We sell classroom and hobby kits under our own brand, online and by parcel.
We need a small two-wheel teaching robot for the micro:bit, with a tilting range sensor, for pupils from about eight.

1. 20,000 a year, at no more than 28 euros each, packed, without micro:bit and cells.
2. At most 125 mm long, 115 mm wide and 170 mm high; at most 230 g with the micro:bit but without cells.
3. The pupil plugs the micro:bit in by its edge: 51.6 mm wide, 42 mm high, 1.6 mm thick, 40 contacts a side at 1.27 mm pitch.
4. Four AA cells (14.5 x 50.5 mm), 6 V; at most 7 W without servos. No lithium in the parcel.
5. It carries 150 g (the cells and a small camera) at 0.25 m/s or more on a level floor, until the cells are down to 0.9 V each. It crosses the edge of a 2 mm mat, and starts and stops without tipping.
6. It follows a printed line 20 mm wide, notices junctions, and measures its travel in steps of 1 mm or finer.
7. The range sensor sees over the robot's own parts. Pupils set it by hand anywhere from level to 60 degrees down, and it stays there.
8. It takes three small servos and add-on sensors with 2.54 mm plugs, and building-block pins (4.8 mm holes, 8 mm grid). Coloured light shows ahead and on the table.
9. Cells put in backwards, held wheels, wheels turned by hand, or lifting it by its highest part must not lead to a return.
10. Customers change tyres, wheels and motors with a screwdriver, without soldering.
11. Packed height at most 105 mm. The customer may finish the assembly without tools.
12. The maker assembles electronics and has moulding, press, sheet, machining and printing shops, with outside suppliers for castings, rubber, finishing and catalogue parts.

## Design

**What the floor asks for**

I allow 202 g for the robot with its card. With 150 g on board that is 0.352 kg, or 3.45 N. Two driven wheels need a third support. Rollers at both ends would stop it tipping backwards, but with four supports a drive wheel can hang free on an uneven floor. I put the axle near the rear and one roller 79 mm ahead of it. I allow for a camera mounted high and take the loaded centre of mass at 20 mm ahead of the axle and 80 mm up, so the roller carries 3.45 x 20/79 = 0.87 N and each wheel 1.3 N.

The price of this is that nothing stands behind the axle. The nose lifts at 9.81 x 20/80 = 2.5 m/s², so the controller ramps starts, stops and reversals at 1.5 m/s².

The mat edge sets the torque. A 43 mm wheel that climbs 2 mm needs 1.3 N x 21.5 mm x 0.42 = 0.012 N m. The 12 mm roller needs a push of 0.87 x 1.12 = 1 N, or 0.011 N m a wheel. A 6 mm roller would need 2.5 N, or 0.026 N m a wheel.

I choose N20 brushed gear motors at 150:1, rated 0.02 N m and 0.06 stalled. The common larger plastic gear motor weighs about 30 g against 10 g here; two would bring the robot to 242 g, over the limit.

At 5 V the shaft turns at 133 rpm, and 43 mm wheels give 0.3 m/s, about 0.29 with rolling drag. A 34 mm wheel would give 0.24 m/s, too slow.

**One board as the chassis**

The outer floor sensors sit 90 mm apart to catch junctions, so the main board is wide anyway. A moulded chassis under it would add about 18 g, a tool and an assembly step. The cost aim settles it: the 1.6 mm FR4 board is the chassis. With all the weight at mid-span, its 78 mm waist sees 3.45 x 79/4 over 33 mm³, or 2 MPa.

The motors lie on the board's top, so the axle is 5 mm above it and the board's underside 14.9 mm above the floor. The board is 100 mm wide at the shoulders and narrows to 78 mm between the wheels, 1.5 mm clear of the tyres. A moulded ABS cover clamps each motor, with two screws from below.

The cell holder is 15 mm high and won't go under the board. On top, the card socket and motors have the room. It therefore gets its own deck on three 35 mm brass pillars. That leaves 21 mm above a plugged header for wires and fingers. The deck is FR4 too, since it also carries the current and the fuse, and its free edges take the 4.8 mm block holes. The card stands upright in a bought edge socket at the front.

Three floor sensors at 10 mm pitch read the line. Below the board hangs a frosted acrylic guard, 2.5 mm thick, which spreads the light of four coloured lamps. It is laser cut, because a flat plate doesn't earn a mould. The sensors reach 1 mm through it and end 8.4 mm above the floor. Two 8 mm lamps shine ahead.

The roller is an acetal spindle snapped into an acetal cradle. On a spot turn it has to slide sideways. At a friction of 0.3 that costs 0.87 x 0.3 x 79/91 = 0.23 N at each wheel, or 0.005 N m. A ball would roll there, but needs a closed socket that collects hair.

The hubs are moulded ABS, pushed on the motor's D-shaft, with natural rubber tyres stretched over a ridge.

**The same speed on tired cells**

Fed straight from the cells, the motors would fall to 93 rpm at 3.5 V, which is 0.21 m/s. So a step-up and a step-down converter hold 5 V. Two stalled motors take 0.67 A and the lamps 0.24 A; 0.91 A x 5 V at 83 % is 5.5 W. The 3.3 V side adds about 1.5 W.

From flat cells this comes to 2 A, which is all that the lead's plugs are rated for. Chips limit the branches, but their tolerance can pass that, so the floor lamps must dim while a wheel is held and the limits come down. The servos run straight from the cells, get at most 1.3 A together and are shed below 3.5 V, so that a blocked servo can't starve the wheels. A transistor blocks reversed cells, and a 5.6 V Zener diode takes what hand-turned wheels feed back.

For travel, a disc on the wheel with 20 slots, counted at both edges, gives steps of 3.4 mm. An eight-pole magnet on the rotor's rear end, over a two-channel Hall latch on the board, gives 16 counts a rotor turn, or 2,400 a wheel turn: 0.06 mm. It needs no cable.

**The tall part**

The sensor has to look over the card, which ends 67 mm up. Two more pillars on the deck carry a U-frame with the tilt axis at 127 mm. Thumb screws clamp a small bracket between its arms. I estimate about 0.1 N m of friction, ample for a head of about 10 g, whose centre of mass is some 8 mm out.

Children will lift the robot by this head. Held sideways, each arm takes 1.73 N. At the second hole from the bottom that is 1.73 x 19.9 mm on 1.45 mm³, or 24 MPa. A jerk of three times makes 71 MPa. ABS of that section, at about 40 MPa, would break; 1.5 mm aluminium 5052-H32 yields near 190. The pillars' M3 studs see 1.73 x 35 mm on 1.34 mm³, or 45 MPa, and 136 in the jerk; drawn brass yields at 200 or more. Held level fore and aft, the robot loads the tilt with 0.16 N m or more, so the clamp slips first. At 20,000 a year, frame and bracket are stamped in progressive dies.

**Putting it together, and apart**

Boards are soldered first, including the M3 nuts. Each motor gets a small socket board on its tags and its magnet, then goes on the main board under its cover. The nose, guard and wheels follow. The battery lead is plugged into the deck before the deck goes on, and into the main board after. Then come the card, mast, frame and head.

The motor leads are short red pairs to two sockets between the motors. The sensor's four-wire lead goes on last, down past the cell holder to the rear header.

To change a motor, the customer pulls the wheel and undoes two screws through 6 mm holes in the guard. The cover can lift by almost 24 mm before it meets the holder's screws under the deck.

**Against the brief**

- Cost: not costed; a priced parts list must show 28 euros or less. The board as chassis, brushed catalogue motors and an untooled guard serve it.
- Size: met, 113 x 103 x 152 mm of 125 x 115 x 170. Mass: not shown. Boards and guard (67 g), bought parts (120 g) and the rest (30 g) make about 217 of 230 g without wires and circuit parts, so a 2 mm guard must save 4.5 g. The loads above rise by 4 %, which turns none of them.
- Card and cells: met by the bought socket (51.8 mm slot) and holder (54.6 mm bays), without lithium.
- Power: missed. 7 W with both wheels held and all lamps lit leaves nothing for the losses in holder, fuse and lead; dimmed floor lamps save up to 1.4 W.
- Speed: met, 0.29 m/s with load against 0.25, while 3.5 V reach the main board. At 0.9 V a cell only 0.1 V is left for contacts, fuse and lead. The holder's four steel springs, about 0.3 ohm, lose 0.25 V at the 0.84 A of lamps and 3.3 V side alone. So the last of the charge is missed until the converters work from 3 V, and is to be tested.
- Mat edge: met on torque, 0.012 of 0.02 N m; the cradle clears the floor by 3.9 mm.
- Tipping: to be tested, since the centre of mass is an estimate. On slopes above about 5 degrees the ramp must be gentler.
- Line and junctions: the spacing suits; reading from 8.4 mm is to be tested.
- Travel steps: met, 0.06 mm against 1 mm.
- Sensor: tilt met at the top hole, from level to 81 degrees down; its holding friction is to be tested. The clear view isn't shown: the ranging module has still to be drawn on its board, and only two thirds of the rows can clear. The module sees 30 degrees to each side of its axis, so beyond about 40 degrees down its lowest rows see the robot's nose. At every tilt the software must therefore drop all rows more than 40 + 30 - 60 = 10 degrees below the axis, which costs a third of the view. At 60 degrees down the lowest row left then looks 60 + 10 = 70 degrees down, just past the nose. In the two lowest holes the upright bracket would meet the base screws' heads.
- Add-ons and light ahead: met. Light on the table isn't shown: the four lamps under the board, like the other circuit parts, have still to be drawn. Servos: three ports are there; their strength on tired cells, with the motors running, is to be tested. Block pins: holes and grid met; their grip in a 1.6 mm deck is to be tested.
- Misuse: a fully reversed set of cells and hand-turned wheels are covered in the circuit; the load on the gear teeth must be worked out. In a plain holder a single reversed cell would be charged by the other three and could leak. So ribs 1.2 mm high stand beside and below each plus contact, which is 0.7 mm high itself. A cell's pip, at least 1 mm long, reaches the contact; the flat end of a reversed cell stops 0.5 mm short and breaks the circuit. That is to be tested with cells of several makes, and the ribs may cost a tool. A stalled motor draws 0.33 A through a 0.5 A bridge; its heating is to be tested. At 5 V that is 1.7 W in a 10 g motor, which can burn a finger. So the controller cuts the drive once the magnet has stood still for 0.5 s, and keeps it off for 5 s; a wheel that stays held then takes 1.7 x 0.5/5.5 = 0.15 W on average. For lifting, sheet and studs hold; the soldered and clinched nuts are to be tested.
- Repair: met, provided that a spare motor is sold with its socket board and magnet fitted. The wheels' grip of about 40 N relies on a bore held to 0.05 mm each way, and is to be tested.
- Packed height: met, 94 of 105 mm with the frame off, leaving 11 mm for the box. Frame and head fit in the 23 mm above the cell holder.

design.py (build123d, millimetres) builds the pieces and their assembly, and ends with product, the parts list, where each made piece names the folder of its shop programs. Its other words: bodies: what moves as one, the first standing still; joins: how the copies of a body hold; joints: a tree, each at 0 in the pose drawn; holds_by: the pair that keeps a setting, or hand, or load; stops: copies that meet at the end of a range; couples: gears, screws, belts and cables; rolls: how it runs on the floor; cables: drawn only; order: each copy with the way it comes from, and how far; show: about six seconds of the product at work; along: threaded on before the wire is fixed; yearly: how many are made in a year; spec: the ratings, loads, sizes and flows of such a product; drives: what moves each axis; tools: tool points with their payload; unit: two parts of one bought reducer or screw; tolerances: datums, sizes and fits that matter, by piece. Part 1 of 2:

FILE: design.py
"""Two-wheel teaching robot for the micro:bit, with a tilting range sensor on a mast.

x runs along the axle to the robot's left, the nose points to -y, and the origin is on the floor under the axle.
"""
from math import asin, cos, degrees, radians, sin, sqrt, tan

from build123d import *


SIDES = (1, -1)  # left, right
UP = (Align.CENTER, Align.CENTER, Align.MIN)
DOWN = (Align.CENTER, Align.CENTER, Align.MAX)
DRAFT = 1  # of the mouldings, degrees
SLOPE = tan(radians(DRAFT))
M3, M3_CLEAR, M2, M2_CLEAR = 3, 3.2, 2, 2.2
M3_SCREW_L, M2_SCREW_L, TAPPING_D, TAPPING_L = 6, 8, 2.9, 8
M3_NUT, HOLDER_NUT = (5.5, 2.4), (5, 2)  # across flats, height
PCB = 1.6

# Wheels
WHEEL_D, WHEEL_W, TRACK = 43, 10, 91
RIM_D, RIM_BORE = 37.5, 33
RIDGE_H, RIDGE_W = 1, 2.4  # keeps the tyre on the rim
TYRE_STRETCH = 1  # on the diameter
TREADS, TREAD_DEPTH, TREAD_GROOVE, TREAD_SLANT, TREAD_ZIGZAG = 28, 0.6, 0.7, 30, 0.5
SPOKES, SPOKE_W, SPOKE_RECESS, FORK_ANGLE, FORK_INSET = 6, 1.4, 0.5, 19, 1.5
EYE_R, BIG_EYE, SMALL_EYE = 10.5, (7.4, 4.8), (5.2, 2.8)  # outside, bore; 4.8 takes a building-block pin
NAVE_D, NAVE_IN, CROWN = 7.4, 0.3, 0.8  # the nave stands proud of the rim on both sides
HUB_PLAY = 0.1  # the D bore slides on the shaft, and its flat carries the torque
HUB_BAND = 0.05  # the bore, with its flat and ribs, is held this close each way
RIB_R, RIB_L, RIB_RAMP, RIB_CRUSH, RIB_ANGLE = 0.25, 3, 1, 0.1, 45  # two crush ribs press the flats together; the wheel goes on and off with about 40 N

# N20 gear motor: z along the shaft, from the gearbox's front
MOTOR_X, MOTOR_W, MOTOR_H = 38.5, 12, 10
GEARBOX_L, CAN_L, CAP_L = 9, 13.8, 1.2
MOTOR_L = GEARBOX_L + CAN_L + CAP_L
SHAFT_D, SHAFT_FLAT, SHAFT_L, FLAT_L, BUSH_D, BUSH_L = 3, 2.5, 11, 9, 4, 1.2
PLATES = [(-GEARBOX_L, 0.8), (-5.4, 0.7), (-1, 1)]  # underside, thickness
POSTS = [(-4.5, 3.6), (4.5, -3.6)]
MODULE, PINION_TEETH, GEAR_TEETH = 0.15, 10, 35  # four stages of 3.5 give 150:1
STAGE = GEAR_TEETH / PINION_TEETH
STAGE_Z = [(-8, -7), (-6.8, -5.6), (-4.5, -3.2), (-3, -1.2)]  # faces of the four gears
LAY_ANGLE, LAY_PIN, RUN = 38, 0.7, 0.06  # the lay pin's bearing from x, its diameter, running play
LAY_R = MODULE * (PINION_TEETH + GEAR_TEETH) / 2
LAY = (LAY_R * cos(radians(LAY_ANGLE)), LAY_R * sin(radians(LAY_ANGLE)))
ROTOR_SHAFT, ARMATURE_D = 1, 8
TAG_X, TAG_HOLE, BOSS_HOLE = 4.3, 1.6, 4.2
MAGNET_D, MAGNET_L, MAGNET_BACK = 6, 2.5, 26
MOTOR_BOARD_T, MOTOR_BOARD_LOW, MOTOR_BOARD_HIGH, MOTOR_SOCKET_Y = 1, 4.5, 12.6, 5.7
COVER_L, COVER_WALL, COVER_PLAY = 23.5, 1.2, 0.15
COVER_NIP = 0.15  # the cover bears on the motor with its foot this far off the board, so that its screws clamp the motor
ROOM_H = MOTOR_H - COVER_NIP
COVER_END_LEAN = 3  # degrees, of the cover's open end, in whose plane the mould's halves shut on each other
EAR_X, EAR_Y, EAR_D, EAR_H = 26.5, 9, 8, 4
EAR_PILOT, EAR_LEAD_IN = 1.6, 0.4  # for a 2 mm thread-forming screw

# Main board and guard; outlines are the left half as (x, y, corner radius)
AXLE_Z = WHEEL_D / 2
BOARD_TOP = AXLE_Z - MOTOR_H / 2
BOARD_Z = BOARD_TOP - PCB
NOSE_Y = -78
CHASSIS = [(23.5, NOSE_Y, 7), (50, -44.5, 5), (50, -24.5, 2), (39, -24.5, 2), (39, 25, 2), (24.5, 25, 1), (22.5, 27.5, 2)]
NUT_D, NUT_H = 5.5, 3
NUT_SPIGOT, NUT_SPIGOT_L, NUT_HOLE = 4.2, 1.5, 4.4
MAST_Y = -37
PILLARS = [(0, MAST_Y), (35, 12), (-35, 12)]
SPARE_NUTS = [(s * 26.5, -65.5) for s in SIDES]
GUARD_NUTS = [(s * 34, y) for s in SIDES for y in (-56, 20)]
MOTOR_SCREWS = [(s * EAR_X, t * EAR_Y) for s in SIDES for t in SIDES]
GUARD_T, GUARD_ACCESS, GUARD_WINDOW, GUARD_WINDOW_R, GUARD_GAP = 2.5, 6, (6.4, 7.8), 0.5, 0.75
GUARD_HOLE = 3.5  # takes up the play of the soldered nuts
GUARD_Z = BOARD_Z - NUT_H - GUARD_T
LINE_SENSORS = [(-45, -35), (-10, -56.5), (0, -56.5), (10, -56.5), (45, -35)]
LINE_SENSOR = (4.9, 6.4, 6.5)
LINE_PINS = [(-1.3, 1.4), (1.3, 1.4), (1.3, -1.4), (-1.3, -1.4)]
LAMPS = [(s * 17.7, -61.5) for s in SIDES]  # where their leads enter the board
LAMP_D, LAMP_L, LAMP_FLANGE, LAMP_PITCH, LAMP_AHEAD = 8, 10.5, 9.2, 1.8, 2
LAMP_PINS = [((k - 1.5) * LAMP_PITCH, 0) for k in range(4)]
SWITCH_AT, SWITCH, SWITCH_THROW, SWITCH_KNOB = (-44.3, -43), (4.4, 8.6, 4.7), 2, 2
SWITCH_PINS = [(0, k * SWITCH_THROW) for k in (-1, 0, 1)]
SWITCH_LUG, SWITCH_LUG_SPAN, SWITCH_LUG_HOLE = (1.2, 0.4), 8.2, 1.5  # the frame of the SK-12D07 is soldered in by two lugs
SWITCH_LUGS = [(0, s * SWITCH_LUG_SPAN / 2) for s in SIDES]
PIN, PIN_HOLE, PIN_TAIL = 0.45, 0.8, 1  # leads of the soldered parts
PITCH, HEADER_PIN, HEADER_HOLE, HEADER_H = 2.54, 0.64, 1, 8.5  # 2.54 pin headers
HEADER_Y, SERVO_X, I2C_X, SERIAL_AT = 20, -18.4, 17.8, (31, -46.8)
HEADERS = {"servo": (SERVO_X, HEADER_Y, 3, 3), "port": (0, HEADER_Y, 8, 3), "i2c": (I2C_X, HEADER_Y, 4, 3), "serial": (*SERIAL_AT, 1, 4)}  # middle, columns, rows
JUMPER_L = 14
GRIP = 0.04  # by which strips, plugs and the card socket are tight on what they hold
BUZZER_AT, BUZZER_D, BUZZER_H, BUZZER_PINS = (-23.5, -31.5), 9, 4.5, [(0, s * 2) for s in SIDES]
KEYS, KEY, KEY_CAP = [(31, -37.5), (45.3, -42.5)], (3.2, 4.2, 1.6), (2.2, 2.9, 2.5)  # reset, calibrate

# JST PH sockets and plugs, 2.0 pitch
PH_PITCH, PH_T, PH_H, PH_DEEP, PH_PLUG_T, PH_HEAD = 2, 5, 6, 4.8, 3.4, 2
PH_FOOT, PH_SOLE = 0.6, 0.5  # under an upright and a side socket, which stand 6.6 and 5.5 high
PH_AXIS = PH_T / 2 + PH_SOLE  # of a side socket, above its board
MOTOR_SOCKETS = [(s * 3.2, -4) for s in SIDES]
BATTERY_SOCKET = (-34.5, -41)
DECK_SOCKET = (-28, -16)
WIRE = 1.2

# micro:bit edge connector: 40 contacts a side at 1.27 pitch, for a card 51.6 x 1.6
CARD_Y, CARD_W, CARD_H, CARD_PITCH, CARD_WAYS = -46.7, 51.6, 42, 1.27, 40
SOCKET_L, SOCKET_W, SOCKET_H, SOCKET_DEEP = 57, 10, 15, 7.5
CARD_PINS = [((k - (CARD_WAYS - 1) / 2) * CARD_PITCH, side * (3 if k % 2 else 1) * CARD_PITCH) for side in (-1, 1) for k in range(CARD_WAYS)]
CARD_RINGS, CARD_RING_Z, CARD_RING_D = (-21.4, -11.4, 0, 11.4, 21.4), 7, 4
BUTTON_X, BUTTON_Z, BUTTON_W, BUTTON_H = 19.8, 20.5, 6.2, 3.2
DISPLAY_PITCH, DISPLAY_Z = 4, 20

# Nose roller and its cradle, whose origin lies between its screws
CRADLE_Y, CRADLE_SCREW_X = -72, 8
CRADLE_W, CRADLE_BACK, CRADLE_CORNER, CRADLE_H, CRADLE_WALL, CRADLE_PLATE = 27.5, 8, 5, 6.5, 2, 1.4
CRADLE_BOSS, CRADLE_RIB = 6, 1.2
DIMPLE_Y, DIMPLE_D, DIMPLE_H = 1, 3.4, 0.5  # the swelling under the plate, between the bosses
CRADLE_PILOT, PILOT_DEEP, BOSS_H, ROLLER_WEB = 2.3, 7, 8.1, 1.2
CLIP_PLAY, CLIP_BARB, CLIP_SLIT, SLIT_END = 0.3, 0.5, 1, 4  # the slit lets the front jaw spring
ROLLER_Y, ROLLER_D, ROLLER_L, ROLLER_PIN = -79, 12, 30, 3
ROLLER_SIDE = [(5.65, 2), (4.7, 4), (3.45, 6), (2.55, 8), (2, 11.5)]  # radius, distance from the middle
ROLLER_POCKETS, POCKET_R, POCKET = 4, 3.1, (2.7, 2.6)
ARM_DROP, ARM_TIP = 11, 14.5  # the arm's tip before it is rounded
ROLLER_AT = (ROLLER_Y - CRADLE_Y, ROLLER_D / 2 - BOARD_Z)  # its axis in the cradle: y, z

# Pillars and battery deck
PILLAR_L, PILLAR_AF = 35, 4.7
PILLAR_STUD, PILLAR_TAP = 4, 7
DECK_Z = BOARD_TOP + NUT_H + PILLAR_L
DECK_TOP = DECK_Z + PCB
DECK = [(24, -41, 2), (29.5, -34, 2), (48.6, -34, 3), (48.6, 18, 3), (32.5, 18, 1), (32.5, 26, 1)]
RING_D = 6
DECK_RINGS = [(s * 45, 14.4 - k * 14.9) for s in SIDES for k in range(4)]
BLOCK_HOLE, BLOCK_GRID = 4.8, 8  # building-block pins on their 8 mm grid
BLOCK_HOLES = [(s * i * BLOCK_GRID, j * BLOCK_GRID) for s in SIDES for i, j in ((5.5, 1), (5.5, -1), (5.5, -3), (4.5, -1), (4.5, -3))]
MAST = [(s * 12, MAST_Y) for s in SIDES]
MAST_TOP = DECK_TOP + NUT_H + PILLAR_L

# Bought holder for four AA cells (IEC R6: 14.5 x 50.5); a contact's place is its end wall and bay
HOLDER_Y, HOLDER_W, HOLDER_L, HOLDER_H = -3, 63.5, 58, 15
HOLDER_FLOOR, HOLDER_END, HOLDER_SIDE, SIDE_H = 1.5, 1.7, 1.1, 7.5
CELL_PITCH, CELL_Z = 15.5, 8.8
BAYS = [(k - 1.5) * CELL_PITCH for k in range(4)]
LIP_FROM, LIP_TO, LIP_ANGLE = 10, 25, 38
DIVIDER_T, DIVIDER_H, BED_R, GUSSET_H, LINK_SLOT = 1, 4.5, 2, 12.5, 0.7
INNER_Y = HOLDER_L / 2 - HOLDER_END
EYELET_D, EYELET_BORE, EYELET_HOLE, EYELET_H, RECESS = 2.5, 1.6, 2.6, 0.7, 0.5
PLUS_HEAD, PLUS_RECESS, MINUS_HEAD, MINUS_RECESS = 5.2, 8, 3.8, 6  # diameters; the smaller head passes its spring's tip
EYELETS = [(-1, 0), (-1, 2), (1, 1), (1, 3)]  # plus contacts
LINK_SPRINGS, RIVETED_SPRINGS = [(1, 2), (-1, 3)], [(-1, 1), (1, 0)]  # minus contacts
SLITS = [(-1, CELL_PITCH), (1, 0)]  # end wall and x
PIP_RIB_W, PIP_RIB_H = 1.2, 1.3  # at the floor; they let a cell's pip through to the plus contact, but not the flat end of a reversed cell
PIP_RIBS = [(-3.9, GUSSET_H), (0, 5.4)]  # x from the contact's middle, top: one beside it and one below, both clear of the links' wires
HOLDER_SCREW, HOLDER_CLEAR, HOLDER_HEAD, HOLDER_SCREW_L = 2.5, 2.7, 4.7, 6  # shank and nut
HOLDER_SCREWS = [(x, HOLDER_Y) for x in (BAYS[0], BAYS[3])]
SPRING_WIRE, EYE, COIL_R, COIL_TIP, OPEN_TIP, COIL_HALVES, COIL_L = 0.6, 1.6, 4.7, 2, 2.6, 8, 9.7
HOOK, LOOP = (180, EYE, 0), [(135, EYE, 0)] * 2  # the end that meets a cell; the eye under an eyelet's head, bent in two strokes
SEAT = SPRING_WIRE / 2 + 0.1  # eyes, links and the links' coils lie sunk in the walls, in seats that reach so far from the wire's middle
STRIP_T, STRIP_W, STRIP_EYE, STRIP_DROP = 0.3, 2, 5.6, 6.8  # the link between the outer bays runs in a channel outside the rear wall
CONTACT_Y = INNER_Y + SPRING_WIRE / 2
TERMINALS = [(x - EYE, -CONTACT_Y) for x in BAYS[:2]]  # plus, minus

# U-frame: origin under the middle of its base; the arms follow an arc about ARM_CENTRE (y, z)
SHEET, BEND_R = 1.5, 1.5
BEND = SHEET + BEND_R
FRAME_W, FRAME_D, FRAME_HOLE, FRAME_SLOT = 41, 10, 5, (9.5, 9.6)  # slot: middle, length
ARM_CENTRE, ARM_R, ARM_W, ARM_FLARE = (-32.2, 25), 40, 6.4, -6
PIVOT_ANGLE, ARM_HOLES, ARM_HOLE_STEP = 11, 6, 7.2
THUMB_D, THUMB_H, THUMB_L, THUMB_RIBS = 9.5, 8, 6, 26

# Tilt bracket: origin on the pivot, y to the back and z up the sensor
TILT, TILT_RANGE = 15, (-184.5, 96.5)  # leaning back as drawn; forward is positive
CLINCH_D, CLINCH_H = 6.3, 1.5
CLINCH_SHANK, CLINCH_SHANK_L, CLINCH_HOLE = 4.2, 0.9, 4.15
BRACKET_W = FRAME_W - 2 * (SHEET + CLINCH_H)
BRACKET_DROP, BRACKET_FRONT, BRACKET_EAR, BRACKET_SLOT = 6.5, -8.9, 3.6, (8, 8)  # slot: middle, length
BRACKET_SLOT_Y, NECK_W, LUG_R, LUG_Z = -1.2, 14, 3.3, -0.7

# Sensor board: origin between its lower corner holes
SENSOR_HOLES = [(s * 17.5, y) for s in SIDES for y in (0, 15)]
SENSOR_SCREW_X, SENSOR_SCREW_Y = 7.5, -5
SENSOR_SCREWS = [(s * SENSOR_SCREW_X, SENSOR_SCREW_Y) for s in SIDES]
SENSOR = [(11, -8.8, 3), (11, -3.4, 1.5), (20.9, -3.4, 3.3), (20.9, 18.4, 3.3)]
USB, USB_Y = (8.9, 7.4, 3.2), -6.4  # USB-C receptacle
SENSOR_SOCKET_Y = 1.5  # upright on the board's back, so that its plug pulls straight out over the bracket


def polar(radius, angle, centre=(0, 0)):
    return (centre[0] + radius * cos(radians(angle)), centre[1] + radius * sin(radians(angle)))


def mirrored(half):
    """The whole outline from its half on +x."""
    return [*half, *((-x, *rest) for x, *rest in reversed(half))]


def rounded(corners):
    """A sketch from corners (x, y, radius)."""
    with BuildSketch() as shape:
        Polygon(*[c[:2] for c in corners], align=None)
        for x, y, radius in corners:
            if radius:
                fillet(shape.vertices().sort_by_distance((x, y, 0))[0], radius)
    return shape.sketch


def placed(middles, offsets):
    return [(x + dx, y + dy) for x, y in middles for dx, dy in offsets]


def header_pins(name):
    """Column by column from -x, each from front to rear."""
    x, y, columns, rows = HEADERS[name]
    return [(x + (i - (columns - 1) / 2) * PITCH, y + (j - (rows - 1) / 2) * PITCH) for i in range(columns) for j in range(rows)]


PIVOT = polar(ARM_R, PIVOT_ANGLE, ARM_CENTRE)
ARM_HOLE_AT = [polar(ARM_R, PIVOT_ANGLE - k * ARM_HOLE_STEP, ARM_CENTRE) for k in range(ARM_HOLES)]


# ---------------------------------------------------------------- boards and guard

def bare_board(half, holes, thickness=PCB):
    """holes: (diameter, places)."""
    with BuildPart() as board:
        with BuildSketch():
            add(rounded(mirrored(half)))
            for d, places in holes:
                with Locations(*places):
                    Circle(d / 2, mode=Mode.SUBTRACT)
        extrude(amount=thickness)
    return board.part


def make_main_board():
    pins = placed([(0, CARD_Y)], CARD_PINS) + placed(LINE_SENSORS, LINE_PINS) + placed(LAMPS, LAMP_PINS) + placed([SWITCH_AT], SWITCH_PINS)
    pins += placed([BUZZER_AT], BUZZER_PINS)
    return bare_board(CHASSIS, [
        (NUT_HOLE, PILLARS + SPARE_NUTS + GUARD_NUTS),
        (M3_CLEAR, [(s * CRADLE_SCREW_X, CRADLE_Y) for s in SIDES]),
        (M2_CLEAR, MOTOR_SCREWS),
        (PIN_HOLE, pins),
        (SWITCH_LUG_HOLE, placed([SWITCH_AT], SWITCH_LUGS)),
        (HEADER_HOLE, [p for name in HEADERS for p in header_pins(name)])])


def make_battery_deck():
    return bare_board(DECK, [
        (M3_CLEAR, PILLARS + DECK_RINGS),
        (NUT_HOLE, MAST),
        (BLOCK_HOLE, BLOCK_HOLES),
        (HOLDER_CLEAR, HOLDER_SCREWS),
        (HEADER_HOLE, placed([(0, HOLDER_Y)], TERMINALS))])


def make_sensor_board():
    return bare_board(SENSOR, [(M3_CLEAR, SENSOR_HOLES + SENSOR_SCREWS)])


def make_motor_board():
    half = [(MOTOR_W / 2, -MOTOR_BOARD_LOW, 1), (MOTOR_W / 2, MOTOR_BOARD_HIGH, 1)]
    return bare_board(half, [(BOSS_HOLE, [(0, 0)]), (TAG_HOLE, [(s * TAG_X, 0) for s in SIDES])], MOTOR_BOARD_T)


def guard_outline():
    """That of the main board, with a notch for the roller cradle."""
    x, y = CRADLE_W / 2 + GUARD_GAP, CRADLE_Y + CRADLE_BACK + GUARD_GAP
    notch = [(x - CRADLE_CORNER - 0.4, y, 2), (x, y - CRADLE_CORNER - 0.4, 2), (x, NOSE_Y, 1)]
    return rounded(mirrored(notch + CHASSIS))


def make_guard():
    with BuildPart() as guard:
        with BuildSketch():
            add(guard_outline())
            with Locations(*GUARD_NUTS):
                Circle(GUARD_HOLE / 2, mode=Mode.SUBTRACT)
            with Locations(*MOTOR_SCREWS):  # a driver reaches the motor screws
                Circle(GUARD_ACCESS / 2, mode=Mode.SUBTRACT)
            with Locations(*LINE_SENSORS):
                RectangleRounded(*GUARD_WINDOW, GUARD_WINDOW_R, mode=Mode.SUBTRACT)
        extrude(amount=GUARD_T)
    return guard.part


# ---------------------------------------------------------------- wheels

def make_wheel_hub():
    half = WHEEL_W / 2
    eyes = [(90 + k * 360 / SPOKES, *(SMALL_EYE if k % 2 else BIG_EYE)) for k in range(SPOKES)]
    with BuildSketch() as windows:  # what is open between nave, spokes and rim, in the parting plane
        Circle(RIM_BORE / 2)
        Circle(NAVE_D / 2, mode=Mode.SUBTRACT)
        for angle, outside, bore in eyes:
            with Locations(Rot(0, 0, angle)):
                Rectangle(EYE_R, SPOKE_W, align=(Align.MIN, Align.CENTER), mode=Mode.SUBTRACT)
                with Locations((EYE_R, 0)):
                    Circle(outside / 2, mode=Mode.SUBTRACT)
                for s in SIDES:  # a fork from the eye to the rim
                    with Locations((EYE_R, s * (outside / 2 - FORK_INSET))):
                        Rectangle(EYE_R, SPOKE_W, rotation=s * FORK_ANGLE, align=(Align.MIN, Align.CENTER), mode=Mode.SUBTRACT)
        fillet(windows.vertices(), 0.4)
        for angle, outside, bore in eyes:
            with Locations(polar(EYE_R, angle)):
                Circle(bore / 2)
    with BuildPart() as rib:  # it runs out in a ramp at each end
        with BuildSketch(Plane.XZ):
            end = [(RIB_R, RIB_L / 2), (RIB_R / 2, RIB_L / 2 + RIB_RAMP), (0, RIB_L / 2 + RIB_RAMP)]
            Polygon(*end, *[(r, -z) for r, z in reversed(end)], align=None)
        revolve()
    with BuildPart() as hub:
        with BuildSketch(Plane.XZ):
            rim = RIM_D / 2
            side = [(rim + RIDGE_H, 0), (rim + RIDGE_H - 0.1, RIDGE_W / 2), (rim, RIDGE_W / 2), (rim - (half - 0.4) * SLOPE, half - 0.4), (rim - 0.5, half),
                    (RIM_BORE / 2 + 0.8, half), (RIM_BORE / 2 + 0.4, half - SPOKE_RECESS)]
            outside = [(NAVE_D / 2 - 0.5, half + CROWN), (0, half + CROWN)]
            inside = [(0, -half - NAVE_IN), (NAVE_D / 2 - 0.6, -half - NAVE_IN), (NAVE_D / 2 - 0.4, SPOKE_RECESS - half)]
            Polygon(*side, *outside, *inside, *[(r, -z) for r, z in side[:0:-1]], align=None)
        revolve()
        opening = extrude(windows.sketch, amount=half + 1, dir=(0, 0, 1), taper=-DRAFT, mode=Mode.SUBTRACT, clean=False)
        mirror(opening, about=Plane.XY, mode=Mode.SUBTRACT)
        with BuildSketch():  # D bore for the 3 mm motor shaft
            Circle((SHAFT_D + HUB_PLAY) / 2)
            with Locations((0, SHAFT_FLAT - SHAFT_D / 2)):
                Rectangle(NAVE_D, SHAFT_D, align=(Align.CENTER, Align.MIN), mode=Mode.SUBTRACT)
        extrude(amount=WHEEL_W, both=True, mode=Mode.SUBTRACT)
        with PolarLocations(SHAFT_D / 2 + RIB_R - RIB_CRUSH, 2, 270 - RIB_ANGLE, 4 * RIB_ANGLE):
            add(rib.part)
        with Locations((0, 0, -half - NAVE_IN)):  # lead-in; it seats on the end of the shaft's flat, clear of the cover
            Cone(SHAFT_D / 2 + NAVE_IN, 0.8, 1, align=UP, mode=Mode.SUBTRACT)
    return hub.part


def make_tyre():
    outer, inner, half = WHEEL_D / 2, (RIM_D - TYRE_STRETCH) / 2, WHEEL_W / 2
    step = radians(180 / TREADS) * outer  # from a groove on one side to the next on the other
    with BuildPart() as tyre:
        with BuildSketch(Plane.XZ):
            groove, bed = RIDGE_W / 2, inner + RIDGE_H
            add(rounded([(inner, -half, 0), (outer, -half, 0.9), (outer, half, 0.9), (inner, half, 0), (inner, groove, 0), (bed, groove, 0), (bed, -groove, 0), (inner, -groove, 0)]))
        revolve()
        for k, side in enumerate(SIDES):  # herringbone: a slanted groove to each shoulder, and a zigzag between them
            planes = [Plane((*polar(outer - TREAD_DEPTH, a), 0), x_dir=(*polar(1, a + 90), 0), z_dir=(*polar(1, a), 0)) for a in ((2 * i + k) * 180 / TREADS for i in range(TREADS))]
            with BuildSketch(*planes):
                with Locations((0, side * TREAD_ZIGZAG)):
                    Rectangle(WHEEL_W * 0.6, TREAD_GROOVE, rotation=side * (90 + TREAD_SLANT), align=(Align.MIN, Align.CENTER))
                    Rectangle(sqrt(step ** 2 + 4 * TREAD_ZIGZAG ** 2), TREAD_GROOVE, rotation=-side * degrees(2 * TREAD_ZIGZAG / step), align=(Align.MIN, Align.CENTER))
                    Circle(TREAD_GROOVE * 0.6)
            extrude(amount=2 * TREAD_DEPTH, mode=Mode.SUBTRACT)
    return tyre.part


# ---------------------------------------------------------------- motor cover

def cover_room(start, end, corner):
    """The room for the motor between two x, open below; corner fills the angles beside the can."""
    y = MOTOR_W / 2 + COVER_PLAY
    half = [(y + (ROOM_H + 1) * SLOPE, -1), (y + corner * SLOPE, ROOM_H - corner), (y - corner, ROOM_H)]
    with BuildPart() as room:
        with BuildSketch(Plane.YZ.offset(start)):
            Polygon(*mirrored(half), align=None)
        extrude(amount=end - start)
    return room.part


def cover_end():
    """The plane of the open end; the cover lies above it."""
    return Plane((-COVER_L, 0, 0), z_dir=(1, 0, -tan(radians(COVER_END_LEAN))))


def cover_inside(reach):
    """All that the mould's core forms, running out by reach at both ends."""
    r, axis = BUSH_D / 2 + COVER_PLAY, ROOM_H - MOTOR_H / 2
    with BuildPart() as inside:
        with BuildSketch(Plane.XY.offset(ROOM_H)):  # pocket of the gearbox
            with Locations((-GEARBOX_L / 2, 0)):
                Rectangle(GEARBOX_L + 2 * COVER_PLAY, MOTOR_W + 2 * COVER_PLAY)
        extrude(amount=-ROOM_H - 1, taper=-DRAFT)
        add(cover_room(-COVER_L - reach, -GEARBOX_L / 2, 2.2))
        with BuildSketch(Plane.YZ.offset(-1)):  # slot for the bush
            with Locations((0, axis)):
                Circle(r)
            Polygon(*mirrored([(r + 0.3, -1), (r, axis)]), align=None)
        extrude(amount=reach + 1 + COVER_WALL)
    return inside.part


def cover_pilots():
    """The holes in the ears, with a lead-in for the screws that come from below."""
    with BuildPart() as pilots:
        with Locations(*[(EAR_X - MOTOR_X, s * EAR_Y) for s in SIDES]):
            Cylinder(EAR_PILOT / 2, EAR_H, align=UP)
            Cone(M2_CLEAR / 2, EAR_PILOT / 2, EAR_LEAD_IN, align=UP)
    return pilots.part


def make_motor_cover():
    """Origin on its foot under the gearbox's front; x along the shaft."""
    front, half = COVER_WALL + COVER_PLAY, MOTOR_W / 2 + COVER_PLAY + COVER_WALL + 0.2
    with BuildPart() as cover:
        with BuildSketch():
            with Locations(((front - COVER_L) / 2, 0)):
                Rectangle(front + COVER_L, 2 * half)
        extrude(amount=ROOM_H + COVER_WALL, taper=DRAFT)
        fillet(cover.edges().group_by(Axis.Z)[-1].filter_by(Axis.X), 0.6)
        with BuildSketch():
            with Locations((EAR_X - MOTOR_X, 0)):
                SlotCenterToCenter(2 * EAR_Y, EAR_D, rotation=90)
        extrude(amount=EAR_H, taper=DRAFT)
        add(cover_inside(1), mode=Mode.SUBTRACT)
        add(cover_pilots(), mode=Mode.SUBTRACT)
        split(bisect_by=cover_end())
    return cover.part


# ---------------------------------------------------------------- nose roller

def cradle_profile():
    """The cradle seen from the side, as (y, z): wall, and the arm that reaches down to the roller."""
    y = ROLLER_AT[0]
    return rounded([(CRADLE_BACK + 1, 0, 0), (NOSE_Y - CRADLE_Y - 1, 0, 0), (-ARM_TIP, -ARM_DROP, 2.6), (y + 3.5, -ARM_DROP, 1.5), (y + 7, -CRADLE_H, 2), (CRADLE_BACK + 1, -CRADLE_H, 0)])


def cradle_clip():
    """The keyhole that the roller's pin snaps into, as (y, z)."""
    mouth, z = (ROLLER_PIN - CLIP_BARB) / 2, ARM_DROP + ROLLER_AT[1]
    with BuildSketch() as clip:
        with Locations(ROLLER_AT):
            Circle((ROLLER_PIN + CLIP_PLAY) / 2)
            Polygon(*mirrored([(mouth + 0.8, -z - 0.5), (mouth, -1.3), (mouth, 0)]), align=None)
            SlotCenterPoint((0, 0), (0, -ROLLER_AT[1] - SLIT_END), CLIP_SLIT)
    return clip.sketch


def make_roller_cradle():
    x, front, nose = CRADLE_W / 2, -ARM_TIP - 1, NOSE_Y - CRADLE_Y
    plan = [(x, front, 0), (x, CRADLE_BACK - CRADLE_CORNER, 2), (x - CRADLE_CORNER, CRADLE_BACK, 2)]
    inner, corner, back = x - CRADLE_WALL, CRADLE_CORNER - 1.2, CRADLE_BACK - CRADLE_WALL
    room = [(inner, front - 1, 0), (inner, back - corner, 0.8), (inner - corner, back, 0.8)]
    bosses = [(s * CRADLE_SCREW_X, 0) for s in SIDES]
    with BuildPart() as apron:  # front wall, arched over the roller
        with BuildSketch():
            with Locations((0, nose)):
                Rectangle(CRADLE_W - CRADLE_WALL, CRADLE_PLATE, align=(Align.CENTER, Align.MIN))
        extrude(amount=-CRADLE_H + 0.7, taper=DRAFT / 2)
        extrude(Plane.XZ * rounded(mirrored([(ROLLER_D - 1, -CRADLE_H, 0), (2, -2.1, 3)])), amount=ARM_TIP, mode=Mode.SUBTRACT)
    with BuildPart() as cradle:
        extrude(rounded(mirrored(plan)), amount=-ARM_DROP - 1, taper=DRAFT / 2)
        extrude(rounded(mirrored(room)), amount=-ARM_DROP - 1, taper=-DRAFT / 2, mode=Mode.SUBTRACT)
        extrude(Plane.YZ * cradle_profile(), amount=CRADLE_W, both=True, mode=Mode.INTERSECT)
        extrude(rounded(mirrored([(inner + 1, nose + 1, 0), (inner + 1, back - corner, 0), (inner - corner, back + 1, 0)])), amount=-CRADLE_PLATE)
        add(apron.part)
        with BuildSketch(Plane.XY.offset(-CRADLE_PLATE)):  # ribs that tie the screw bosses to the walls
            with Locations(*bosses):
                Rectangle(CRADLE_RIB, CRADLE_BACK - 1, align=(Align.CENTER, Align.MIN))
            with Locations(*[(s * (inner - 0.5), 0) for s in SIDES]):
                Rectangle(2.5, CRADLE_RIB)
        extrude(amount=CRADLE_PLATE - CRADLE_H, taper=DRAFT / 2)
        with BuildSketch(Plane.XY.offset(-CRADLE_PLATE)):
            with Locations(*bosses):
                Circle(CRADLE_BOSS / 2)
        extrude(amount=CRADLE_PLATE - BOSS_H, taper=DRAFT / 2)
        with Locations((0, DIMPLE_Y, -CRADLE_PLATE)):
            Cone(DIMPLE_D / 2 - DIMPLE_H, DIMPLE_D / 2, DIMPLE_H, align=DOWN)
        with Locations(*bosses):
            Hole(CRADLE_PILOT / 2, PILOT_DEEP)
            Cone(CRADLE_PILOT / 2, TAPPING_D / 2 + 0.1, 0.4, align=DOWN, mode=Mode.SUBTRACT)
        extrude(Plane.YZ * cradle_clip(), amount=CRADLE_W, both=True, mode=Mode.SUBTRACT)
    return cradle.part


def make_roller():
    shoulder, pin, end = ROLLER_SIDE[-1], ROLLER_PIN / 2, ROLLER_L / 2
    with BuildPart() as roller:
        with BuildSketch(Plane.XZ):
            with BuildLine():
                Spline((ROLLER_D / 2, 0), *ROLLER_SIDE, tangents=((0, 1), (-0.05, 1)))
                Polyline(shoulder, (pin, shoulder[1]), (pin, end - 0.5), (pin - 0.5, end), (0, end), (0, 0), (ROLLER_D / 2, 0))
            make_face()
        revolve()
        with BuildSketch(Plane.XY.offset(ROLLER_WEB / 2)):  # the belly is cored out along the axis
            with PolarLocations(POCKET_R, ROLLER_POCKETS, 45):
                RectangleRounded(*POCKET, 0.5)
        extrude(amount=shoulder[1], taper=-DRAFT / 2, mode=Mode.SUBTRACT)
        mirror(about=Plane.XY)
    return roller.part


# ---------------------------------------------------------------- bought: cell holder

def lip_rooms():
    """The room under the four lips."""
    # it runs out through the floor
    radius = HOLDER_W / 2 - HOLDER_SIDE - BAYS[3]
    centre = (BAYS[3], CELL_Z)
    tip = polar(radius, LIP_ANGLE, centre)
    with BuildPart() as rooms:
        with BuildSketch(Plane.XZ.offset(LIP_FROM - 1)):
            with BuildLine():
                arc = CenterArc(centre, radius, 0, LIP_ANGLE)
                Polyline(tip, (tip[0] - 0.7, -1), (BAYS[3] + radius + (CELL_Z + 1) * SLOPE / 2, -1), arc @ 0)
            make_face()
        extrude(amount=LIP_TO - LIP_FROM + 2)
        with BuildSketch(Plane.YZ):
            Polygon((-LIP_TO - 0.3, -1), (0.3 - LIP_FROM, -1), (-LIP_FROM, HOLDER_H), (-LIP_TO, HOLDER_H), align=None)
        extrude(amount=HOLDER_W, mode=Mode.INTERSECT)
        mirror(about=Plane.XZ)
        mirror(about=Plane.YZ)
    return rooms.part


def contact(end, bay, off=0):
    """On the inside of an end wall, in line with a cell; z points at the cell."""
    return Plane((BAYS[bay], end * (INNER_Y - off), CELL_Z), x_dir=(1, 0, 0), z_dir=(0, -end, 0))


def strip_outline(play=0):
    """From the first bay, below the two between, to the last."""
    span = BAYS[3] - BAYS[0]
    with BuildSketch() as outline:
        with Locations((0, 0), (span, 0)):
            Circle(STRIP_EYE / 2 + play)
            Rectangle(STRIP_W + 2 * play, STRIP_DROP, align=(Align.CENTER, Align.MAX))
        with Locations((span / 2, -STRIP_DROP)):
            SlotCenterToCenter(span, STRIP_W + 2 * play)
    return outline.sketch


def contact_seats():
    """Holes, recesses, wire seats, slits and the strip's channel in the end walls."""
    with BuildPart() as seats:
        for places, recess in ((EYELETS, PLUS_RECESS), (RIVETED_SPRINGS, MINUS_RECESS)):
            with Locations(*[contact(end, bay, -HOLDER_END) for end, bay in places]):
                Cylinder(EYELET_HOLE / 2, HOLDER_END + SEAT, align=UP)
                Cylinder(recess / 2, RECESS, align=UP)
        with BuildSketch(*[contact(end, bay, -SPRING_WIRE) for end, bay in LINK_SPRINGS]):
            Circle(COIL_R + SEAT)
            with Locations((-CELL_PITCH, 0)):
                Circle(EYE + SEAT)
            Polygon((-CELL_PITCH, SEAT - EYE), (-CELL_PITCH, -SEAT - EYE - 0.1), (-1, -SEAT - COIL_R), (-1, SEAT - COIL_R + 0.1), align=None)
        extrude(amount=SPRING_WIRE + SEAT)
        with BuildSketch(*[contact(-1, bay, -SPRING_WIRE) for bay in (0, 1)]):  # the terminal pins
            Circle(EYE + SEAT)
            with Locations((-EYE, 0)):
                Rectangle(2 * SEAT, CELL_Z, align=(Align.CENTER, Align.MIN))
        extrude(amount=SPRING_WIRE + SEAT)
        with Locations(*[(x, end * HOLDER_L / 2, CELL_Z) for end, x in SLITS]):
            Box(1.4, 2 * HOLDER_END + 0.2, 7)
        extrude(contact(1, 0, -HOLDER_END) * strip_outline(0.1), amount=RECESS + STRIP_T)
    return seats.part


def make_cell_holder():
    x, y, lean = HOLDER_W / 2, HOLDER_L / 2, SLOPE / 2
    centre, radius = (BAYS[3], CELL_Z), HOLDER_W / 2 - HOLDER_SIDE - BAYS[3]
    with BuildPart() as side:  # side wall with two lips that curl over the outer cell
        with BuildSketch(Plane.XZ):
            with BuildLine():
                inner = CenterArc(centre, radius, 0, LIP_ANGLE)
                outer = CenterArc(centre, x - CELL_Z * lean - BAYS[3], 0, LIP_ANGLE)
                Line(inner @ 1, outer @ 1)
                Polyline(inner @ 0, (x - HOLDER_SIDE - CELL_Z * lean, 0), (x, 0), outer @ 0)
            make_face()
        extrude(amount=INNER_Y + 0.5, both=True)
        with BuildSketch(Plane.YZ):
            add(rounded(mirrored([(LIP_FROM - 0.3, SIDE_H, 1), (LIP_FROM, HOLDER_H, 0)])))
            for s in SIDES:
                Polygon((s * (LIP_TO + 0.3), SIDE_H), (s * y, SIDE_H), (s * y, HOLDER_H), (s * LIP_TO, HOLDER_H), align=None)
        extrude(amount=HOLDER_W, mode=Mode.SUBTRACT)
    with BuildPart() as end:
        extrude(Plane.XZ * rounded(mirrored([(x, 0, 0), (x - HOLDER_H * lean, HOLDER_H, 3)])), amount=y)
        with BuildSketch(Plane.YZ):
            Polygon((-y, 0), (CELL_Z * lean - INNER_Y, 0), ((CELL_Z - HOLDER_H) * lean - INNER_Y, HOLDER_H), (-y, HOLDER_H), align=None)
        extrude(amount=HOLDER_W, both=True, mode=Mode.INTERSECT)
    with BuildPart() as divider:  # low between the cells, with a gusset at each end
        gusset = INNER_Y - LINK_SLOT
        extrude(Plane.YZ * rounded(mirrored([(gusset, 1, 0), (gusset - 0.2, GUSSET_H, 0), (gusset - 1.2, GUSSET_H, 0), (gusset - 5, DIVIDER_H, 2)])), amount=BED_R + DIVIDER_T, both=True)
        with BuildSketch(Plane.XZ):
            add(rounded(mirrored([(BED_R + DIVIDER_T, 0, 0), (BED_R + DIVIDER_T, HOLDER_FLOOR, 0), (DIVIDER_T / 2, HOLDER_FLOOR, BED_R), (DIVIDER_T / 2 - HOLDER_H * SLOPE * 0.55, HOLDER_H, 0)])))
        extrude(amount=y, both=True, mode=Mode.INTERSECT)
    with BuildPart() as holder:
        Box(HOLDER_W - HOLDER_SIDE, HOLDER_L - HOLDER_END, HOLDER_FLOOR, align=UP)
        with PolarLocations(0, 2):
            add(side.part)
            add(end.part)
        with GridLocations(CELL_PITCH, 0, 3, 1):
            add(divider.part)
        for x_rib, top in PIP_RIBS:
            with BuildSketch():
                with Locations(*[(BAYS[bay] + x_rib, wall * INNER_Y) for wall, bay in EYELETS]):
                    Rectangle(PIP_RIB_W, 2 * PIP_RIB_H)
            extrude(amount=top, taper=DRAFT / 2)
        add(lip_rooms(), mode=Mode.SUBTRACT)
        add(contact_seats(), mode=Mode.SUBTRACT)
        with Locations(*[(bay, 0, HOLDER_FLOOR) for bay in BAYS]):
            CounterSinkHole(HOLDER_CLEAR / 2, HOLDER_HEAD / 2, HOLDER_FLOOR, 90)
    return holder.part


def coil(tip):
    """Moves of a conical contact spring from its base turn on: (angle, radius, rise a mm of wire)."""
    radii = [round(COIL_R - (k + 0.5) * (COIL_R - tip) / (COIL_HALVES - 0.5), 1) for k in range(COIL_HALVES)]
    slope = COIL_L / (radians(180) * (sum(radii) - 0.3 * radii[0]))
    return [(180, r, slope * (1 if k else 0.7)) for k, r in enumerate(radii)]


def wires():
    """Each bent wire as start, heading and moves: a length to feed, or a bend to the left. z is the axis of its coil."""
    slant = degrees(asin((COIL_R - EYE) / CELL_PITCH))
    return {
        "link": (polar(EYE, -slant, (-CELL_PITCH, 0)), 90 - slant, [*LOOP, sqrt(CELL_PITCH ** 2 - (COIL_R - EYE) ** 2), (90 + slant, COIL_R, 0), (90, COIL_R, 0), *coil(COIL_TIP), HOOK]),
        "riveted": ((-EYE, 0), -90, [*LOOP, (180, (EYE + COIL_R) / 2, 0), (180, COIL_R, 0), *coil(OPEN_TIP), (180, OPEN_TIP - 0.1, 0)]),
        "pin": ((EYE, -CELL_Z - PCB - PIN_TAIL), 90, [CELL_Z + PCB + PIN_TAIL, *LOOP]),
    }


def half_turn(centre, radius, start, heights):
    """Two exact quarter circles in plan that rise through five control heights."""
    points = [(*polar(radius * (sqrt(2) if k % 2 else 1), start + 45 * k, centre), z) for k, z in enumerate(heights)]
    return [Edge.make_bezier(*points[k:k + 3], weights=[1, sqrt(0.5), 1]) for k in (0, 2)]


def bent_wire(name):
    at, heading, moves = wires()[name]
    z, slope, path = 0, 0, []
    for move, after in zip(moves, [*moves[1:], HOOK]):
        if not isinstance(move, tuple):
            end = polar(move, heading, at)
            path.append(Edge.make_line((*at, z), (*end, z)))
        else:
            angle, radius, rise = move
            centre = polar(radius, heading + 90, at)
            end, top = polar(radius, heading - 90 + angle, centre), z + rise * radius * radians(angle)
            if rise:
                first, slope = z + slope * radius, after[2] * radians(45)
                last = top - slope * radius
                path += half_turn(centre, radius, heading - 90, [z, first, (first + last) / 2, last, top])
            else:
                path.append(Edge.make_three_point_arc((*at, z), (*polar(radius, heading - 90 + angle / 2, centre), z), (*end, z)))
            z, heading = top, heading + angle
        at = end
    with BuildPart() as wire:
        with BuildSketch(Plane(path[0] @ 0, z_dir=path[0] % 0)):
            Circle(SPRING_WIRE / 2)
        sweep(path=Wire(path))
    return wire.part


def make_link_spring():
    return bent_wire("link")


def make_link_strip():
    with BuildPart() as strip:
        extrude(strip_outline(), amount=STRIP_T)
        with Locations((0, 0), (BAYS[3] - BAYS[0], 0)):
            Hole(EYELET_HOLE / 2)
    return strip.part


def make_terminal_spring():
    return bent_wire("riveted")


def make_terminal_pin():
    return bent_wire("pin")


def eyelet(head, grip):
    """As set: the split end spread under the wall, and the head on z = 0, a shallow cone that a cell's pip rides up."""
    with BuildPart() as rivet:
        with BuildSketch(Plane.XZ):
            bore, shank, end = EYELET_BORE / 2, EYELET_D / 2, -grip - 0.4
            add(rounded([(bore, end, 0), (shank, end, 0), (shank, 0, 0), (head / 2, 0, 0), (head / 2, 0.1, 0), (shank, EYELET_H, 1), (bore, EYELET_H, 0)]))
        revolve()
        with BuildSketch(Plane.XY.offset(-grip)):
            with PolarLocations(1.8, 6):
                RectangleRounded(1.6, 1, 0.4)
        extrude(amount=-0.4)
    return rivet.part


def make_contact_eyelet():
    return eyelet(PLUS_HEAD, HOLDER_END - RECESS)


def make_spring_eyelet():
    return eyelet(MINUS_HEAD, HOLDER_END - RECESS + SPRING_WIRE)


# ---------------------------------------------------------------- sensor mount

def channel(width, height):
    """Section of a sheet bent up at both ends, with its underside on 0."""
    x = width / 2
    return rounded([(x, 0, BEND), (x, height, 0), (x - SHEET, height, 0), (x - SHEET, SHEET, BEND_R), (SHEET - x, SHEET, BEND_R), (SHEET - x, height, 0), (-x, height, 0), (-x, 0, BEND)])


def frame_arm():
    """An arm above its bend, as (y, z)."""
    rear, front, y = ARM_R + ARM_W / 2, ARM_R - ARM_W / 2, FRAME_D / 2
    with BuildSketch() as arm:
        with BuildLine():
            back = RadiusArc((y, BEND), polar(rear, PIVOT_ANGLE, ARM_CENTRE), -rear)
            ahead = CenterArc(ARM_CENTRE, front, PIVOT_ANGLE, ARM_FLARE - PIVOT_ANGLE)
            ThreePointArc(back @ 1, polar(ARM_W / 2, PIVOT_ANGLE + 90, PIVOT), ahead @ 0)
            TangentArc(ahead @ 1, (-y, BEND), tangent=ahead % 1)
            Line((-y, BEND), (y, BEND))
        make_face()
    return arm.sketch


def make_u_frame():
    with BuildPart() as frame:
        with BuildSketch(Plane.YZ):
            add(frame_arm())
            Rectangle(FRAME_D, BEND, align=(Align.CENTER, Align.MIN))
            with Locations(*ARM_HOLE_AT):
                Circle(M3_CLEAR / 2, mode=Mode.SUBTRACT)
        extrude(amount=FRAME_W, both=True)
        extrude(Plane.XZ * channel(FRAME_W, ARM_R), amount=ARM_R, both=True, mode=Mode.INTERSECT)
        with BuildSketch():
            Circle(FRAME_HOLE / 2)
            with GridLocations(2 * FRAME_SLOT[0], 0, 2, 1):
                SlotOverall(FRAME_SLOT[1], M3_CLEAR)
        extrude(amount=SHEET, mode=Mode.SUBTRACT)
    return frame.part


def bracket_ear():
    """An ear above its bend, as (y, z)."""
    foot = (BRACKET_FRONT + BEND, BEND - BRACKET_DROP)
    reach = Vector(foot).length
    touch = polar(BRACKET_EAR, degrees(asin(-foot[1] / reach) + asin(BRACKET_EAR / reach)) + 90)
    with BuildSketch() as ear:
        with BuildLine():
            Polyline(touch, foot, (BRACKET_EAR, foot[1]), (BRACKET_EAR, 0))
            ThreePointArc((BRACKET_EAR, 0), (0, BRACKET_EAR), touch)
        make_face()
    return ear.sketch


def bracket_flange():
    """The flange, whose two lugs spread from a neck, above its bend, as (x, z)."""
    low = BEND - BRACKET_DROP
    with BuildSketch() as flange:
        with Locations(*[(s * SENSOR_SCREW_X, LUG_Z) for s in SIDES]):
            Circle(LUG_R)
        Polygon(*mirrored([(NECK_W / 2, low), (NECK_W / 2, LUG_Z)]), align=None)
        with Locations((0, low)):
            Rectangle(BRACKET_W, BEND, align=(Align.CENTER, Align.MAX), mode=Mode.SUBTRACT)
    return flange.sketch

def make_tilt_bracket():
    front, low = BRACKET_FRONT + BEND, BEND - BRACKET_DROP
    with BuildPart() as bracket:
        with BuildSketch(Plane.YZ):
            add(bracket_ear())
            with Locations((front, low)):
                Rectangle(BRACKET_EAR - front, BEND, align=(Align.MIN, Align.MAX))
            Circle(CLINCH_HOLE / 2, mode=Mode.SUBTRACT)
        extrude(amount=BRACKET_W, both=True)
        extrude(Plane.XZ * Pos(0, -BRACKET_DROP) * channel(BRACKET_W, BRACKET_W), amount=BRACKET_W, both=True, mode=Mode.INTERSECT)
        with BuildSketch(Plane.YZ):  # bend of the flange
            with Locations((front, low)):
                Circle(BEND)
                Circle(BEND_R, mode=Mode.SUBTRACT)
                Rectangle(BEND, BEND, align=(Align.MAX, Align.MAX), mode=Mode.INTERSECT)
        extrude(amount=NECK_W / 2, both=True)
        with BuildSketch(Plane.XZ.offset(-BRACKET_FRONT)):
            add(bracket_flange())
            with Locations(*[(s * SENSOR_SCREW_X, LUG_Z) for s in SIDES]):
                Circle(M3_CLEAR / 2, mode=Mode.SUBTRACT)
        extrude(amount=-SHEET)
        with BuildSketch(Plane.XY.offset(-BRACKET_DROP)):
            with Locations((0, BRACKET_SLOT_Y)):
                Circle(M3_CLEAR / 2)
                with GridLocations(2 * BRACKET_SLOT[0], 0, 2, 1):
                    SlotOverall(BRACKET_SLOT[1], M3_CLEAR)
        extrude(amount=SHEET, mode=Mode.SUBTRACT)
    return bracket.part


# ---------------------------------------------------------------- bought: gear motor

def teeth(count, angle=LAY_ANGLE):
    """A spur gear with one tooth at that angle."""
    r, pitch = MODULE * count / 2, 360 / count
    flank = [(r - 1.25 * MODULE, 0.27), (r, 0.22), (r + MODULE, 0.07)]
    flank = [(radius, -share) for radius, share in flank] + flank[::-1]
    with BuildSketch() as gear:
        Polygon(*[polar(radius, angle + (k + share) * pitch) for k in range(count) for radius, share in flank], align=None)
    return gear.sketch


def can_section():
    with BuildSketch() as section:
        Circle(MOTOR_W / 2)
        Rectangle(MOTOR_W + 1, MOTOR_H, mode=Mode.INTERSECT)
    return section.sketch


def make_gearbox_frame():
    with BuildPart() as frame:
        for z, thickness in PLATES:
            with BuildSketch(Plane.XY.offset(z)):
                RectangleRounded(MOTOR_W, MOTOR_H, 0.6)
                Circle(1.1, mode=Mode.SUBTRACT)
            extrude(amount=thickness)
        with Locations(*POSTS):
            Cylinder(1, GEARBOX_L, align=DOWN)
        with Locations(LAY):
            Cylinder(LAY_PIN / 2, GEARBOX_L, align=DOWN)
        Cylinder(BUSH_D / 2, BUSH_L, align=UP)
        with Locations((0, 0, PLATES[2][0])):
            Cylinder((SHAFT_D + RUN) / 2, SHAFT_L, align=UP, mode=Mode.SUBTRACT)
    return frame.part


def make_motor_can():
    with BuildPart() as can:
        extrude(Plane.XY.offset(-GEARBOX_L) * can_section(), amount=-CAN_L)
        with Locations((0, 0, -GEARBOX_L - 1)):  # bore between the field magnets
            Cylinder(ARMATURE_D / 2 + 0.25, CAN_L, align=DOWN, mode=Mode.SUBTRACT)
        Cylinder((ROTOR_SHAFT + RUN) / 2, MOTOR_L, align=DOWN, mode=Mode.SUBTRACT)
        with Locations(*[(s * 1.5, t * MOTOR_H / 2, -GEARBOX_L - CAN_L / 2) for s in SIDES for t in SIDES]):  # dents that hold the magnets
            Box(0.9, 0.5, 5.5, mode=Mode.SUBTRACT)
    return can.part


def make_brush_cap():
    with BuildPart() as cap:
        extrude(Plane.XY.offset(-MOTOR_L) * can_section(), amount=CAP_L)
        with Locations((0, 0, -MOTOR_L)):
            Cylinder(BUSH_D / 2, MOTOR_BOARD_T, align=DOWN)
            Cylinder((ROTOR_SHAFT + RUN) / 2, MOTOR_L, mode=Mode.SUBTRACT)
    return cap.part


def make_motor_tag():
    with BuildPart() as tag:
        Box(0.3, 1.5, MOTOR_BOARD_T + 0.8, align=DOWN)
    return tag.part


def make_rotor():
    with BuildPart() as rotor:
        with Locations((0, 0, -MAGNET_BACK - MAGNET_L)):
            Cylinder(ROTOR_SHAFT / 2, MAGNET_BACK + MAGNET_L + STAGE_Z[0][1], align=UP)
        extrude(Plane.XY.offset(STAGE_Z[0][0]) * teeth(PINION_TEETH), amount=STAGE_Z[0][1] - STAGE_Z[0][0])
        with BuildSketch(Plane.XY.offset(-GEARBOX_L - 2.5)):  # three wound poles
            Circle(ARMATURE_D / 2)
            with PolarLocations(ARMATURE_D / 2, 3):
                Rectangle(4.5, 1, mode=Mode.SUBTRACT)
        extrude(amount=-7.5)
        with Locations((0, 0, -GEARBOX_L - 1.1)):  # thrust collar at one end, commutator at the other
            Cylinder(1.1, CAN_L - 1.2, align=DOWN)
    return rotor.part


def compound_gear(stage, pinion_turn):
    """The gear of one stage with the pinion of the next."""
    (low, high), top = STAGE_Z[stage], STAGE_Z[stage + 1][1]
    with BuildPart() as gear:
        extrude(Plane.XY.offset(low) * teeth(GEAR_TEETH), amount=high - low)
        extrude(Plane.XY.offset(high) * teeth(PINION_TEETH, LAY_ANGLE + pinion_turn), amount=top - high)
        Cylinder((LAY_PIN + RUN) / 2, GEARBOX_L, align=DOWN, mode=Mode.SUBTRACT)
    return gear.part


def make_first_gear():
    return compound_gear(0, 180 / PINION_TEETH)


def make_second_gear():
    return compound_gear(1, 0)


def make_third_gear():
    return compound_gear(2, 180 / PINION_TEETH)


def make_output_shaft():
    low, high = STAGE_Z[3]
    with BuildPart() as shaft:
        with Locations((0, 0, high)):
            Cylinder(SHAFT_D / 2, SHAFT_L - high, align=UP)
        chamfer(shaft.edges().group_by(Axis.Z)[-1], 0.3)
        with Locations((0, SHAFT_FLAT - SHAFT_D / 2, SHAFT_L - FLAT_L)):
            Box(SHAFT_D, SHAFT_D, SHAFT_L, align=(Align.CENTER, Align.MIN, Align.MIN), mode=Mode.SUBTRACT)
        extrude(Plane.XY.offset(low) * teeth(GEAR_TEETH), amount=high - low)
        with Locations((0, 0, low)):  # the second gear idles on this spigot
            Cylinder(LAY_PIN / 2, low - STAGE_Z[1][0], align=DOWN)
    return shaft.part


def make_encoder_magnet():
    with BuildPart() as magnet:
        Cylinder(MAGNET_D / 2, MAGNET_L, align=DOWN)
        Hole(ROTOR_SHAFT / 2 - 0.01)
    return magnet.part


# ---------------------------------------------------------------- bought: parts on the boards

def leads(places, height=0):
    """Square leads from that height down through the board."""
    with BuildPart() as pins:
        with Locations(*[(x, y, height) for x, y in places]):
            Box(PIN, PIN, height + PCB + PIN_TAIL, align=DOWN)
    return pins.part


def make_card_socket():
    with BuildPart() as socket:
        Box(SOCKET_L, SOCKET_W, SOCKET_H, align=UP)
        with Locations((0, 0, SOCKET_H)):
            Box(CARD_W + 0.2, PCB - GRIP, SOCKET_DEEP, align=DOWN, mode=Mode.SUBTRACT)
            with BuildSketch(Plane.XY.offset(SOCKET_H)):  # lead-in for the card
                Rectangle(CARD_W + 1.6, PCB + 1.4)
        extrude(amount=-0.8, taper=42, mode=Mode.SUBTRACT)
        with Locations((0, 0, SOCKET_H)):
            with GridLocations(CARD_PITCH, 5.6, CARD_WAYS, 2):  # windows of the contacts
                Box(0.7, 1.5, 2, align=DOWN, mode=Mode.SUBTRACT)
        with GridLocations(SOCKET_L, 0, 2, 1):  # groove in each end
            Box(1.6, 3, SOCKET_H, align=UP, mode=Mode.SUBTRACT)
        with Locations(*[(x, y * 1.15) for x, y in CARD_PINS if abs(y) > 2 * CARD_PITCH]):  # notches at the outer tails
            Box(1.2, 1.8, 1.6, align=UP, mode=Mode.SUBTRACT)
    return socket.part


def make_card_contacts():
    with BuildPart() as contacts:  # their tails only
        add(leads([p for p in CARD_PINS if abs(p[1]) > 2 * CARD_PITCH], 1.6))
        add(leads([p for p in CARD_PINS if abs(p[1]) < 2 * CARD_PITCH]))
    return contacts.part


def make_line_sensor():
    with BuildPart() as sensor:
        Box(*LINE_SENSOR, align=UP)
        with Locations(*[(0, s * 1.4, LINE_SENSOR[2]) for s in SIDES]):
            Hole(1.25, 1.6)
        with Locations(*[(0, s * 1.4, LINE_SENSOR[2] - 1.5) for s in SIDES]):
            Sphere(1.1)
        add(leads(LINE_PINS))
    return sensor.part


def make_headlamp():
    """An 8 mm lamp that lies on the board and shines to -y."""
    z = LAMP_FLANGE / 2
    with BuildPart() as lamp:
        with BuildSketch(Plane.XY.offset(z)):
            back, tip = -LAMP_AHEAD, -LAMP_AHEAD - LAMP_L
            add(rounded([(0, back, 0), (0, tip, 0), (LAMP_D / 2, tip, LAMP_D / 2 - 0.1), (LAMP_D / 2, back - 2, 0), (z, back - 2, 0), (z, back, 0)]))
        revolve(axis=Axis((0, 0, z), (0, 1, 0)))
        with Locations(*[(x, PIN / 2, z) for x, y in LAMP_PINS]):
            Box(PIN, LAMP_AHEAD + PIN, PIN, align=(Align.CENTER, Align.MAX, Align.MAX))
        add(leads(LAMP_PINS, z))
    return lamp.part


def make_buzzer():
    with BuildPart() as buzzer:
        Cylinder(BUZZER_D / 2, BUZZER_H, align=UP)
        fillet(buzzer.edges().group_by(Axis.Z)[-1], 0.3)
        with Locations((0, 0, BUZZER_H)):  # sound port
            Hole(0.9, 1.2)
        add(leads(BUZZER_PINS))
    return buzzer.part


def make_push_button():
    with BuildPart() as button:
        with BuildSketch():
            RectangleRounded(*KEY[:2], 0.3)
        extrude(amount=KEY[2])
        with BuildSketch():
            SlotOverall(KEY_CAP[1], KEY_CAP[0], rotation=90)
        extrude(amount=KEY_CAP[2])
    return button.part


def make_power_switch():
    with BuildPart() as case:
        Box(*SWITCH, align=UP)
        with Locations((0, 0, SWITCH[2] / 2)):  # the slider runs inside, and its knob stands out of a window
            Box(SWITCH[0] - 1, SWITCH_KNOB + SWITCH_THROW + 2, SWITCH_KNOB + 1.1, mode=Mode.SUBTRACT)
            Box(SWITCH[0], SWITCH_KNOB + SWITCH_THROW, SWITCH_KNOB + 0.1, align=(Align.MAX, Align.CENTER, Align.CENTER), mode=Mode.SUBTRACT)
        add(leads(SWITCH_PINS))
        with Locations(*SWITCH_LUGS):
            Box(*SWITCH_LUG, PCB + PIN_TAIL, align=DOWN)
    return case.part


def make_switch_slider():
    with BuildPart() as slider:
        Box(SWITCH[0] - 1.1, SWITCH_KNOB + 1.6, SWITCH_KNOB + 1)
        Box(SWITCH[0] / 2 + 3, SWITCH_KNOB, SWITCH_KNOB, align=(Align.MAX, Align.CENTER, Align.CENTER))
    return slider.part


def header_strip(ways):
    with BuildPart() as strip:
        with GridLocations(PITCH, 0, ways, 1):
            Box(PITCH, PITCH - 0.04, PITCH, align=UP)
            Box(HEADER_PIN - GRIP, HEADER_PIN - GRIP, PITCH, align=UP, mode=Mode.SUBTRACT)
        with GridLocations(PITCH, PITCH, ways + 1, 2):  # breaking notches
            Box(0.6, 0.6, PITCH, rotation=(0, 0, 45), align=UP, mode=Mode.SUBTRACT)
    return strip.part


def make_header_pin():
    with BuildPart() as pin:
        with Locations((0, 0, HEADER_H)):
            Box(HEADER_PIN, HEADER_PIN, HEADER_H + PCB + PIN_TAIL, align=DOWN)
        chamfer(pin.edges().group_by(Axis.Z)[-1], 0.15)
    return pin.part


def make_header_plug():
    with BuildPart() as plug:
        Box(4 * PITCH, PITCH - 0.04, JUMPER_L, align=UP)
        with GridLocations(PITCH, 0, 4, 1):
            Box(HEADER_PIN - GRIP, HEADER_PIN - GRIP, HEADER_H - PITCH + 1, align=UP, mode=Mode.SUBTRACT)
            with Locations((0, 0, JUMPER_L)):
                Hole(WIRE / 2 + 0.1, 2)
    return plug.part


def plug_nose(ways, more=0):
    """Section of a PH plug, with its key."""
    with BuildSketch() as nose:
        Rectangle(ways * PH_PITCH + 0.8, PH_PLUG_T + more)
        Rectangle(1.2, PH_T / 2, align=(Align.CENTER, Align.MIN))
    return nose.sketch


def lead_socket(ways, foot=0, sole=0):
    """Its mouth is up, on z = PH_H. An upright one stands on its foot, a side one lies on its sole at -y."""
    with BuildPart() as socket:
        with Locations((0, PH_T / 2, PH_H)):
            Box((ways + 2) * PH_PITCH, PH_T + sole, PH_H + foot, align=(Align.CENTER, Align.MAX, Align.MAX))
        extrude(Plane.XY.offset(PH_H) * plug_nose(ways), amount=-PH_DEEP, mode=Mode.SUBTRACT)
        with Locations((0, 0, PH_H)):
            with GridLocations((ways + 2) * PH_PITCH, 0, 2, 1):  # slots of the solder tabs
                Box(1.4, 1.6, PH_H + foot, align=DOWN, mode=Mode.SUBTRACT)
    return socket.part
